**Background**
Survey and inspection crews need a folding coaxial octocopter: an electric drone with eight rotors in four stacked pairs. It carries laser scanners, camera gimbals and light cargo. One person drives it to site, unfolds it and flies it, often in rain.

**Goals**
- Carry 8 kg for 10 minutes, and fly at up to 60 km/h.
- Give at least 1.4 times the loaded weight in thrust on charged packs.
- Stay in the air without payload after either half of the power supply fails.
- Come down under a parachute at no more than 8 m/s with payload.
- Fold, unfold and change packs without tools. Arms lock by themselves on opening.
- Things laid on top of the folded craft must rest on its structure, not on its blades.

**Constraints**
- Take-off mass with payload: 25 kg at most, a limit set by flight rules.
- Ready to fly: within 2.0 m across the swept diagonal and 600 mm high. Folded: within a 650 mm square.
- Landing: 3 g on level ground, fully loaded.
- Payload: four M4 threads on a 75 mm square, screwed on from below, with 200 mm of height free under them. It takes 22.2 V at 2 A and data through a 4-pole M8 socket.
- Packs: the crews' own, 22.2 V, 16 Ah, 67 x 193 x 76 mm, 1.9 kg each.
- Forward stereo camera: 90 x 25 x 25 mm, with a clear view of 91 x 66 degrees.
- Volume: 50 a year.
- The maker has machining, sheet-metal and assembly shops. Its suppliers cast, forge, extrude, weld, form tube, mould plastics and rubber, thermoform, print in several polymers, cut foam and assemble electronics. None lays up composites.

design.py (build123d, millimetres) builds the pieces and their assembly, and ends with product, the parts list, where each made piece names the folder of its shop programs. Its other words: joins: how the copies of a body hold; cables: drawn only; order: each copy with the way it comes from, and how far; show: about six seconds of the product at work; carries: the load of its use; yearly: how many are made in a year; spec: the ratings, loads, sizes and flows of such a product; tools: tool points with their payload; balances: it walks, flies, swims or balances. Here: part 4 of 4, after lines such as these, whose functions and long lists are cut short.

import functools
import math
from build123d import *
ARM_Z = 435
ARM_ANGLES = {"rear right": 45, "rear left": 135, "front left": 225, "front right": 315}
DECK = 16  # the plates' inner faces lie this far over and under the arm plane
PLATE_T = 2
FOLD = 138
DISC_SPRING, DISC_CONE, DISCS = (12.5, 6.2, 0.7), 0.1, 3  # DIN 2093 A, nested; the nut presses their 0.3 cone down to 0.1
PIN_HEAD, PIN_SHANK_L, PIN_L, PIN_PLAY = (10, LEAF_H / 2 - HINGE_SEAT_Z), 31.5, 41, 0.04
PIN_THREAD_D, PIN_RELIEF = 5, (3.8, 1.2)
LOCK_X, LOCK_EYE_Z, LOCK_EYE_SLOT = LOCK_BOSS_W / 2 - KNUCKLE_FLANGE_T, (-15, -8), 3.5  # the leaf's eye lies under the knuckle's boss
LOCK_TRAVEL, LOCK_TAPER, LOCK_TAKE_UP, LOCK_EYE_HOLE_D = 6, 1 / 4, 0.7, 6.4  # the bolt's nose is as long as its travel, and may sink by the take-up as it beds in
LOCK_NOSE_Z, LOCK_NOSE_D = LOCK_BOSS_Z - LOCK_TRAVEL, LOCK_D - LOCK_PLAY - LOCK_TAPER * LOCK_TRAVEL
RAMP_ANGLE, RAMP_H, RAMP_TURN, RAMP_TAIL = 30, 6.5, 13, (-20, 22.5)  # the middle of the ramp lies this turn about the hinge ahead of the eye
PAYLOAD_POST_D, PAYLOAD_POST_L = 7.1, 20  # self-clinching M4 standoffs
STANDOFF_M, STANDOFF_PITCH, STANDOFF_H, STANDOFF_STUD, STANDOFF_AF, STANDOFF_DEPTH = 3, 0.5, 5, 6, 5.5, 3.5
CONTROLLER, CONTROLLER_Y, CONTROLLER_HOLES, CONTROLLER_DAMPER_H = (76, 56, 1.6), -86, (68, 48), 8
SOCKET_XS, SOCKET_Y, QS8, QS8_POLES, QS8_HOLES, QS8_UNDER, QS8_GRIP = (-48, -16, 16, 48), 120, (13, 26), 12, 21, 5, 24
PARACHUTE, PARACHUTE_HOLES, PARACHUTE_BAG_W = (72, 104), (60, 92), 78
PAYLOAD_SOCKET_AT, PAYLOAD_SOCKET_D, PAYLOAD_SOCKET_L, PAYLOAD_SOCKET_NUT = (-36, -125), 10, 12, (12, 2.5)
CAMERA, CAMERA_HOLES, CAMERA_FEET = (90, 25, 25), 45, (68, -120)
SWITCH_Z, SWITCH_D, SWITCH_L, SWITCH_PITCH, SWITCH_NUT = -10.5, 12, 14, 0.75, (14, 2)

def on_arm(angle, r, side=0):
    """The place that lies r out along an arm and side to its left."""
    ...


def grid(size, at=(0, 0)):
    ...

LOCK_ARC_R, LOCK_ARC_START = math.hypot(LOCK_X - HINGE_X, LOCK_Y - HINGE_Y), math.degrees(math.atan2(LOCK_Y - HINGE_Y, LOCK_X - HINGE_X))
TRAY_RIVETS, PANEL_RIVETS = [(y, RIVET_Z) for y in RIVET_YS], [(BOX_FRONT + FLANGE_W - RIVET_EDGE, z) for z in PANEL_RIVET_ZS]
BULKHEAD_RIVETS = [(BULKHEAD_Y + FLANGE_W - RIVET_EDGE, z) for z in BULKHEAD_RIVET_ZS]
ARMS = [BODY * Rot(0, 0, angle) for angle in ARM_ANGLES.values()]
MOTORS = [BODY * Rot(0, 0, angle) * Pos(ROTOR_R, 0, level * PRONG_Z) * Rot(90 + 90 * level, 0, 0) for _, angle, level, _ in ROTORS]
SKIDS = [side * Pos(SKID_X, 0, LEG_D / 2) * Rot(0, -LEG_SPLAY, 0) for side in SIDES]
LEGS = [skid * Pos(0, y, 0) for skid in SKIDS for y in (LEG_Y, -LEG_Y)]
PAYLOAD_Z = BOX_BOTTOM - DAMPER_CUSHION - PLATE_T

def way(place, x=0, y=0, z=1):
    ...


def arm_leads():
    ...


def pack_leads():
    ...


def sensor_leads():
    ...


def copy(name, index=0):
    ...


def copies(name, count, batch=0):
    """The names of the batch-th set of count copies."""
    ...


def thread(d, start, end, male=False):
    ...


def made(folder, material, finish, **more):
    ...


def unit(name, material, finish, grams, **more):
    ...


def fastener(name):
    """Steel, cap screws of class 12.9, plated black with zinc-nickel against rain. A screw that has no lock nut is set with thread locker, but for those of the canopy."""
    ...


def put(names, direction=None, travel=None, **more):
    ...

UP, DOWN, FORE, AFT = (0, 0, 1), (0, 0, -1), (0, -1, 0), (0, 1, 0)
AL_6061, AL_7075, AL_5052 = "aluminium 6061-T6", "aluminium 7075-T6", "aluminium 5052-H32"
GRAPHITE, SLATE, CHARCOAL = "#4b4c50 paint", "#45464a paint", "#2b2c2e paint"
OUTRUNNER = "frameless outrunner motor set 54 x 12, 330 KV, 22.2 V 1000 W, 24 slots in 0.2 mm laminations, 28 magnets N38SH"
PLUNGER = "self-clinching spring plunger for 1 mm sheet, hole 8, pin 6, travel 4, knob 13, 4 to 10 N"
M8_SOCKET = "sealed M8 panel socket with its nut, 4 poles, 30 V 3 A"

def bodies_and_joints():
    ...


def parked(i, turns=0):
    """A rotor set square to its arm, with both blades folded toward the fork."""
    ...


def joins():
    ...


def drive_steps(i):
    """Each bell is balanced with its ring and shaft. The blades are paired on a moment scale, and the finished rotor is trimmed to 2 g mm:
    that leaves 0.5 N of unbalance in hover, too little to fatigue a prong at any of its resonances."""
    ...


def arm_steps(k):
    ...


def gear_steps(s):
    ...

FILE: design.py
def order():
    sides = [(-1, 0, 0), (1, 0, 0)]
    inward = lambda s: [-v for v in sides[s]]
    first, count = 2 * len(BULKHEAD_RIVETS), len(TRAY_RIVETS + PANEL_RIVETS)
    box_rivets = [[copy("Rivet", first + s * count + k) for k in range(count)] for s in (0, 1)]
    steps = [step for i in range(8) for step in drive_steps(i)] + [step for k in range(4) for step in arm_steps(k)]
    steps += [{"group": "compass", "steps": [put("Compass carrier-1"), put("Compass-1", way(LEGS[1], z=-1), 30)]}, *gear_steps(0), *gear_steps(1)]
    steps += [
        {"group": "belly", "steps": [
            put("Belly-1"), *[put(copy("Insert", k), way(ARMS[k], 1, 0, 0), 15) for k in range(4)], put(["Insert-5", "Insert-6"], UP, 40),
            put("Sonar-1", path=[[0, 13, 0], [0, 0, 45]]), put(["Flow sensor-1", "Laser rangefinder-1"], UP, 60), put("Switch nut-1", path=[[0, -10, 0], [0, 0, 30]]), put("Arming switch-1", AFT, 25),
            put("Payload socket-1", DOWN, 20), put("Payload socket nut-1", UP, 60)]},
        *[{"group": f"pod {s + 1}", "steps": [put(copy("Side pod", s)), put(copies("Insert", 2, 3 + s), UP, 15), put(radio, path=[[0, 0, -5.5], [50 * sides[s][0], 0, 0]])]}
          for s, radio in enumerate(("Link radio-1", "Video sender-1"))],
        {"group": "bulkhead", "steps": [put("Bulkhead-1"), put(copies("Tray nut", 2, 4), DOWN, 10)]},
        {"group": "shelf", "steps": [
            put("Upper tray-1"), put(copies("Tray nut", 8) + copies("Shelf pad", 2), DOWN, 10), *[put(copy("Side pad", s), inward(s), 20) for s in (0, 1)],
            put("@bulkhead", UP, 90), *[put(copies("Rivet", 2, s), sides[s], 15) for s in (0, 1)], put(copies("Box post", 2), UP, 90), put(copies("Post screw", 2), DOWN, 15)]},
        {"group": "panel", "steps": [put("Front panel-1"), put("Front pad-1", AFT, 25)]},
        {"group": "carrier", "steps": [put("Payload plate-1"), put(copies("Payload standoff", 4), UP, 25), put(copies("Payload damper", 4), DOWN, 20)]},
        {"group": "box", "steps": [
            put("Lower tray-1"), put(copies("Damper stud", 4), UP, 110), *[put(copy("Lower side pad", s), inward(s), 20) for s in (0, 1)], put("@shelf", UP, 25), put("@panel", FORE, 30),
            *[put(box_rivets[s], sides[s], 15) for s in (0, 1)], put("@carrier", DOWN, 35), put(copies("Payload washer", 4), DOWN, 15), put(copies("Payload nut", 4), DOWN, 15)]},
        {"group": "door", "steps": [put("Battery door-1"), put(copies("Door pad", 2), FORE, 40)]},
        {"group": "camera", "steps": [put("Camera mount-1"), put("Stereo camera-1", FORE, 20), put(copies("Camera screw", 2), AFT, 45)]},
        {"group": "canopy", "steps": [put("Canopy-1"), put("Hatch seal-1", UP, 60), put("Hatch-1", UP, 60), put("Bezel-1", FORE, 15), put("Nose window-1", path=[[0, 30, 0], [0, 0, -45]])]},
        {"group": "upper deck", "steps": [put("Upper plate-1"), put(copies("Plate nut", 18)[8:], DOWN, 10)]},
        put("Lower plate-1"), put(copies("Plate nut", 8), DOWN, 10), put(copies("Standoff", 8) + copies("Pack socket", 4), UP, 25),
        put(copies("Pack socket screw", 8) + copies("Top pad", 2), DOWN, 25), put(copies("Power board", 2), UP, 80), put(copies("Power board screw", 8), UP, 85),
        put(copies("Leg block", 4), UP, 80), *[put(f"@root {k + 1}", UP, 90) for k in range(4)], put(copies("Root screw", 16), DOWN, 25),
        put("@upper deck", UP, 60), put(copies("Root screw", 16, 1) + ["Compass sleeve-1"], UP, 60), put("Parachute-1", UP, 50), put(copies("Parachute screw", 4), DOWN, 25),
        put("@belly", DOWN, 50), put(copies("Belly screw", 2), UP, 90),
        put("@box", DOWN, 70), put(copies("Tray screw", 10) + copies("Post screw", 2, 1), UP, 90),
        *[put(f"@gear {s + 1}", way(SKIDS[s], z=-1), 220) for s in (0, 1)], put(copies("Inboard socket bolt", 4) + copies("Socket bolt", 8), UP, 90),
        *[put(f"@pod {s + 1}", inward(s), 60) for s in (0, 1)], put(copies("Pod screw", 4), UP, 90),
        put(copies("Board damper", 4) + ["Vision computer-1", "Satellite receiver-1"], UP, 50), put("Flight controller-1", UP, 40), put("@camera", UP, 60),
        put(copies("Controller screw", 4) + copies("Module screw", 4) + copies("Camera mount screw", 2), UP, 50)]
    for k in range(4):
        outward = way(ARMS[k], 1, 0, 0)
        steps += [*[put(copy(n, k), DOWN, 45) for n in ("Lock spring", "Lock pin")], put(copy("Pin clip", k), way(ARMS[k], 0, 1, 0), 25)]
        # The lock's button is held pressed, and the eye's slot is led over its neck
        neck = [Vector(on_arm(LOCK_ARC_START + turn, LOCK_ARC_R)) for turn in range(0, 31, 5)]
        path = [way(ARMS[k], *(a - b)) for a, b in zip(neck, neck[1:])] + [way(ARMS[k], 25, 0, 0)]
        steps += [put(f"@fork {k + 1}", path=path, aside={copy(n, k): [0, 0, LOCK_TRAVEL] for n in ("Lock pin", "Pin clip")}), put(copy("Hinge pin", k), UP, 130),
                  put(copy("Hinge key", k), way(ARMS[k], -1, 0, 0), 20), *[put(c, DOWN, 20) for c in copies("Hinge spring", DISCS, k)], *[put(copy(n, k), DOWN, 45) for n in ("Hinge washer", "Hinge nut")]]
        for i in (2 * k, 2 * k + 1):
            steps += [put(f"@drive {i + 1}", outward, 330), *[put(copy(n, i), way(MOTORS[i], 0, 1, 0), 40) for n in ("Mount dowel", "Pinch screw")]]
    return steps + [
        put("@canopy", UP, 90), *[put(copy("Canopy screw", k), way(ARMS[k], 1, 0, 0), 25) for k in range(4)],
        *[put(c, AFT, 260) for c in copies("Battery pack", 4)], put(copies("Pack plug", 4), path=[[0, 0, -12], [0, 60, 0]]),
        put("@door", path=[[0, 0, 3.5], [0, 60, 0]]), *[put([copy("Door latch", s), copy("Door latch pin", s)], sides[s], 25) for s in (0, 1)]]


def show():
    stowed = {joint: value for i in range(8) for joint, value in parked(i, 6).items()}
    blades = {joint: value for joint, value in stowed.items() if joint.startswith("blade")}
    locks, folds = (lambda value, kind=kind: {f"{kind} {name}": value for name in ARM_ANGLES} for kind in ("lock", "fold"))
    on_eye = LOCK_EYE_Z[1] - LOCK_NOSE_Z + 0.1
    return [{"move": {joint: value for joint, value in stowed.items() if joint not in blades}, "seconds": 2.6, "steady": True},
            {"move": {**blades, **locks(LOCK_TRAVEL)}, "seconds": 0.7}, {"move": folds(FOLD), "seconds": 1.2},
            {"move": {**folds(RAMP_TURN + 9), **locks(0)}, "seconds": 1}, {"move": {**folds(RAMP_TURN - 3), **locks(on_eye)}, "seconds": 0.3}, {"move": folds(0), "seconds": 0.2},
            {"move": locks(0), "seconds": 0.1}, {"move": dict.fromkeys(blades, 0), "seconds": 0.6}]


product = {
    "name": "Folding coaxial octocopter",
    "yearly": 50,
    "pieces": {
        "Lower plate": made("lower_plate", AL_6061, CHARCOAL),
        "Upper plate": made("upper_plate", AL_6061, CHARCOAL),
        "Root block": made("root_block", AL_6061, "black anodised"),
        "Leg block": made("leg_block", AL_6061, "black anodised"),
        "Root tube": made("root_tube", AL_7075, GRAPHITE),
        "Arm grommet": made("arm_grommet", "rubber EPDM", "#2f3031 rubber"),
        "Root knuckle": made("root_knuckle", AL_7075, "black anodised"),
        "Hinge leaf": made("hinge_leaf", AL_7075, "black anodised"),
        "Hinge pin": made("hinge_pin", "stainless steel 420", "stainless steel", threads=[thread(PIN_THREAD_D, (0, 0, -PIN_SHANK_L - PIN_RELIEF[1]), (0, 0, -PIN_L), True)]),
        "Lock pin": made("lock_pin", "stainless steel 420", "stainless steel"),
        "Lock spring": made("lock_spring", "stainless steel 304", "stainless steel"),
        "Cable slider": made("cable_slider", "PA12", "dark grey plastic"),
        "Cable spring": made("cable_spring", "stainless steel 304", "stainless steel"),
        "Cable bush": made("cable_bush", "PA12", "dark grey plastic"),
        "Compass sleeve": made("compass_sleeve", "PA12", "dark grey plastic"),
        "Compass carrier": made("compass_carrier", "PA12", "dark grey plastic"),
        "Prong liner": made("prong_liner", "PA12", "dark grey plastic"),
        "Cable grip": made("cable_grip", "rubber EPDM", "black rubber"),
        "Fork half": made("fork_half", AL_7075, GRAPHITE),
        "Prong tube": made("prong_tube", AL_7075, GRAPHITE),
        "Motor mount": made("motor_mount", AL_6061, "#56575b paint"),
        "Motor base": made("motor_base", AL_6061, "aluminium"),
        "Motor bell": made("motor_bell", AL_6061, "dark grey anodised"),
        "Motor shaft": made("motor_shaft", "stainless steel 420", "stainless steel"),
        "Bearing spacer": made("bearing_spacer", AL_6061, "aluminium"),
        "Propeller hub": made("propeller_hub", AL_7075, "black anodised"),
        "Hub plate": made("hub_plate", AL_6061, "black anodised"),
        "Blade CCW": made("blade_ccw", "PBT-GF30", "#222223 plastic"),
        "Blade CW": made("blade_cw", "PBT-GF30", "#222223 plastic"),
        "Leg socket": made("leg_socket", AL_6061, SLATE),
        "Leg stub": made("leg_stub", AL_7075, SLATE),
        "Leg collar": made("leg_collar", AL_6061, SLATE),
        "Leg tube": made("leg_tube", AL_7075, SLATE),
        "Skid tee": made("skid_tee", AL_6061, SLATE),
        "Skid": made("skid", AL_7075, SLATE),
        "Skid cap": made("skid_cap", "rubber EPDM", "#2f3031 rubber"),
        "Canopy": made("canopy", "PA12", "white paint"),
        "Hatch": made("hatch", "PA12", "#3a3a39 paint"),
        "Bezel": made("bezel", "PA12", "#4d4b48 paint"),
        "Nose window": made("nose_window", "acrylic", "clear"),
        "Belly": made("belly", "PA12", "white paint"),
        "Side pod": made("side_pod", "PA12", SLATE),
        "Camera mount": made("camera_mount", "PA12", "dark grey plastic"),
        "Upper tray": made("upper_tray", AL_5052, CHARCOAL),
        "Lower tray": made("lower_tray", AL_5052, CHARCOAL),
        "Front panel": made("front_panel", AL_5052, "#57575a paint"),
        "Bulkhead": made("bulkhead", AL_5052, CHARCOAL),
        "Battery door": made("battery_door", AL_5052, "#57575a paint"),
        "Box post": made("box_post", AL_6061, SLATE),
        "Side pad": made("side_pad", "foam", "black foam"),
        "Lower side pad": made("lower_side_pad", "foam", "black foam"),
        "Top pad": made("top_pad", "foam", "black foam"),
        "Shelf pad": made("shelf_pad", "foam", "black foam"),
        "Front pad": made("front_pad", "foam", "black foam"),
        "Door pad": made("door_pad", "foam", "black foam"),
        "Payload plate": made("payload_plate", AL_6061, CHARCOAL),
        "Power board": made("power_board", "FR4", "green"),
        "Flight controller": made("flight_controller", "FR4", "green"),
        "Stator": unit(OUTRUNNER, "copper on silicon steel", "copper", 118),
        "Magnet ring": unit(OUTRUNNER, "steel and neodymium", "blackened steel", 45),
        "Bearing outer ring": {"bought": "BEARING 688"},
        "Bearing inner ring": {"bought": "BEARING 688"},
        "Speed controller": unit("potted brushless speed controller 22.2 V 60 A, sensorless", "aluminium and epoxy", "black plastic", 28),
        "Battery pack": unit("lithium polymer pack 6S 22.2 V 16000 mAh 15 C, in a hard case with handle, protection board and thermistor", "lithium polymer", "#303033 plastic", 1900),
        "Pack socket": unit("QS8 panel socket with two 8 mm poles and two captive M3 nuts, 110 A continuous, 250 A for 30 s", "nylon and brass", "black plastic", 17,
                            threads=[thread(3, (s * QS8_HOLES / 2, 0, 0), (s * QS8_HOLES / 2, 0, 3)) for s in (-1, 1)]),
        "Pack plug": unit("QS8 anti-spark plug, 110 A continuous, 250 A for 30 s", "nylon and brass", "black plastic", 17),
        # 3.6 m2 at Cd 2.2 lets the craft down at 5.8 m/s, and at 7 m/s with its payload. The bridle leaves straight up through the hatch;
        # a 5 g opening puts 300 N on each of the four screws, which stand in line with the box's screws in solid plate
        "Parachute": unit("ballistic parachute unit, 0.8 litre: 2.1 m canopy in a soft bag, bridle fast in its base; launcher, arming latch and free-fall, tilt and sink-rate trigger on its own cell",
                          "nylon", "orange plastic", 450, threads=[thread(4, (x, y, -DECK), (x, y, 8 - DECK)) for x, y in grid(PARACHUTE_HOLES)]),
        "Vision computer": unit("vision computer module 12 V 6 W with heat sink", "aluminium", "black anodised", 75),
        "Satellite receiver": unit("GNSS receiver, 5 V 0.5 W", "plastic", "black plastic", 35),
        "Compass": unit("potted three-axis compass with a bevelled corner, I2C, 5 V 0.05 W", "plastic", "black plastic", 7),
        "Payload socket": unit(M8_SOCKET, "brass", "nickel", 6.3, threads=[thread(PAYLOAD_SOCKET_D, (0, 0, 0), (0, 0, -PAYLOAD_SOCKET_L), True)]),
        "Payload socket nut": unit(M8_SOCKET, "brass", "nickel", 1, threads=[thread(PAYLOAD_SOCKET_D, (0, 0, 0), (0, 0, PAYLOAD_SOCKET_NUT[1]))]),
        "Door latch": unit(PLUNGER, "aluminium", "black anodised", 1.5),
        "Door latch pin": unit(PLUNGER, "steel pin, with an aluminium knob", "black anodised", 5),
        "Stereo camera": unit("stereo depth camera 91.2 x 65.5 deg, USB 5 V 2 W", "aluminium and glass", "#8a8782 paint", 72,
                              threads=[thread(3, (s * CAMERA_HOLES / 2, 0, 0), (s * CAMERA_HOLES / 2, 0, 4)) for s in (-1, 1)]),
        "Sonar": unit("sealed sonar module, 10 m, 5 V 0.1 W", "plastic", "#d8d6d2 plastic", 14),
        "Flow sensor": unit("optical flow sensor, 5 V 0.1 W", "plastic", "black plastic", 4),
        "Laser rangefinder": unit("laser rangefinder, 50 m, 5 V 0.6 W", "plastic", "black plastic", 12),
        "Link radio": unit("control and data radio 2.4 GHz and 920 MHz with antennas, 5 V 1 W", "aluminium", "black anodised", 25),
        "Video sender": unit("video transmitter 5.8 GHz with antenna, 12 V 2 W", "aluminium", "black anodised", 25),
        "Arming switch": unit("sealed momentary push button 12 mm, 2 A", "stainless steel", "stainless steel", 7, threads=[thread(SWITCH_D, (0, 0, 0), (0, 0, -8), True)]),
        "Switch nut": unit("thin panel nut M12x0.75, hexagon 14, 2 thick, brass", "brass", "nickel", 1.07, threads=[thread(SWITCH_D, (0, 0, 0), (0, 0, SWITCH_NUT[1]))]),
        "Hatch seal": unit("silicone H-section glazing seal 5 x 4.2 for 1.2 mm panels, joined to a ring", "silicone", "#14b4dc rubber", 15),
        "Blade washer": unit("wave spring 10.5 x 20 x 0.2, free height 1.6, 20 N a mm", "stainless spring steel 301", "stainless steel", 0.36, flexible=True),
        "Preload washer": unit("wave spring washer for a 16 mm bearing, 15.6 x 12.8 x 0.2, free height 1.9, 20 N", "spring steel", "bright steel", 0.1, flexible=True),
        "Hinge key": unit("slotted spring pin ISO 8752 2 x 14, stainless", "stainless spring steel 301", "blackened steel", 0.21, flexible=True),
        "Hinge bush": unit("flanged plain bush 6 x 8 x 6, flange 12, solid bronze", "phosphor bronze", "bronze", 1.7),
        "Hinge spring": unit("disc spring DIN 2093 A, 12.5 x 6.2 x 0.7, 660 N, stainless", "stainless spring steel 301", "stainless steel", 0.51, flexible=True),
        "Root dowel": unit("slotted spring pin ISO 8752 3 x 4, stainless", "stainless spring steel 301", "blackened steel", 0.13, flexible=True),
        "Mount dowel": unit("slotted spring pin ISO 8752 3 x 28, stainless", "stainless spring steel 301", "blackened steel", 0.93, flexible=True),
        "Payload washer": unit("large or penny washer M4, 16 x 1.2, zinc steel", "mild steel", "zinc steel", 1.76),
        "Standoff": unit("male-female hexagon standoff M3 x 5 + 6, 5.5 across flats, brass", "brass", "brass", 1.23,
                         threads=[thread(3, (0, 0, -1.5 * STANDOFF_PITCH), (0, 0, -STANDOFF_STUD), True), thread(3, (0, 0, STANDOFF_H), (0, 0, STANDOFF_H - STANDOFF_DEPTH))]),
        "Board damper": unit("anti-vibration standoff M3 x 8 + 4, male-female", "steel and rubber", "black rubber", 1,
                             threads=[thread(3, (0, 0, 0), (0, 0, -4), True), thread(3, (0, 0, CONTROLLER_DAMPER_H), (0, 0, CONTROLLER_DAMPER_H - 4.5))]),
        "Payload damper": unit("rubber isolating grommet 16 x 16 with a steel sleeve for M4, for a 10 mm hole in 2 mm plate", "rubber EPDM", "black rubber", 4.5),
        **{name: fastener(standard) for standard, names in {
            "ISO7380 M3x5": ["Power board screw", "Pack socket screw", "Controller screw", "Tray screw"],
            "ISO7380 M3x6": ["Speed controller screw", "Camera screw"],
            "ISO7380 M3x8": ["Pivot screw", "Canopy screw", "Belly screw", "Post screw", "Module screw", "Camera mount screw"],
            "ISO7380 M3x10": ["Pod screw"], "ISO7380 M3x30": ["Fork bolt", "Leg bolt"], "ISO4762 M3x45": ["Socket bolt"], "ISO4762 M4x45": ["Inboard socket bolt"],
            "ISO7380 M4x8": ["Root screw", "Parachute screw"], "ISO7380 M5x8": ["Shaft screw"], "ISO10642 M4x16": ["Leaf screw"],
            "ISO4762 M3x8": ["Motor screw"], "ISO4762 M3x12": ["Pinch screw"], "ISO4762 M3x20": ["Hub screw"],
            "ISO10511 M3": ["Leg nut"], "ISO10511 M4": ["Payload nut"], "ISO7040 M5": ["Hinge nut"], "ISO7089 M5": ["Shaft washer", "Hinge washer"], "DIN6799 3.2": ["Pin clip"],
            "CLINCH M3": ["Plate nut", "Tray nut"], "STUD M4x25": ["Damper stud"], "STANDOFF M4x20": ["Payload standoff"], "RIVET 3x2": ["Rivet"]}.items() for name in names},
        "Insert": {"bought": "INSERT M3x5"},
    },
    **bodies_and_joints(),
    "joins": joins(),
    # Rail A, 22.2 V, 124 A in loaded hover and 208 A for seconds: the two lower packs, outer QS8 sockets, front power board, the four upper speed controllers.
    # Rail B, the same: the two upper packs, inner sockets, rear power board, the four lower speed controllers. Either rail alone lifts 240 N, enough to hover without payload.
    # Each pack's protection board opens on a short; a fuse on each power board guards its converters. The plugs are the main switch: no tool is needed to reach them.
    # 5.3 V and 12 V from each power board, 1 A each at its plug, joined by diodes on the flight controller, with each rail's voltage and current signals. Lead and diode bring the 5.3 V down to 5.
    # Each motor: three phase leads in the liner of its prong from a sensorless 60 A controller in the fork; no brake and no encoder.
    # Each speed controller: a red and a black 12 AWG lead from its power board, and a two-core throttle lead from the flight controller.
    # Receiver, link radio, laser, flow sensor, sonar and compass: 5 V, each behind its own resettable fuse, and a serial line from the flight controller.
    # Computer: 12 V, 0.7 A with its camera, behind a 1.5 A resettable fuse, and a serial line. Stereo camera: USB from the computer.
    # Video sender: 12 V, 0.2 A behind a 0.5 A resettable fuse, on cores of its own in the computer's leads, and its video signal from the computer.
    # Payload socket: 22.2 V, 2 A from the front power board behind a 3 A fuse of its own, and data from the computer.
    # The compass lies down the front right leg, 230 mm from the nearest battery lead; its lead has a plug in the leg's collar.
    # The arming button sets a latch, which starts cleared and enables the throttle outputs' buffer; on the ground a second press clears it, and in flight the button counts for nothing.
    # Parachute: it holds its armed state on its own cell. The latch's rise arms it, and only the button, held for two seconds on the ground, disarms it: with the flight controller
    # dead or its lead torn off it still fires by its own sensors. The lead also carries a release, and brings back its readiness and a line that stops all rotors when it fires.
    # The arm leads are gripped in fork and slider; a fold draws 55 mm of their bights through the root tube, and the slider's spring takes it back.
    "cables": arm_leads() + pack_leads() + sensor_leads(),
    # The leads go in with these steps: through each slider and root before its block is bonded, and into each fork with its cover lifted
    "order": order(),
    "show": show(),
    "tools": [{"on": "Payload plate-1", "at": [0, 0, ARM_Z + PAYLOAD_Z + PLATE_T - PAYLOAD_POST_L], "payload_kg": 8}],
    "carries": [{"on": copies("Payload standoff", 4), "newtons": 80}],
    "balances": True,
    "spec": {"grams": 7000 + 4 * 1900, "size": [None, None, 545], "volts": 22.2, "watts": 4400, "run_hours": 0.17,
             "loads": [{"on": "Motor mount-1", "newtons": 60, "way": [0, 0, 1]}]},
}
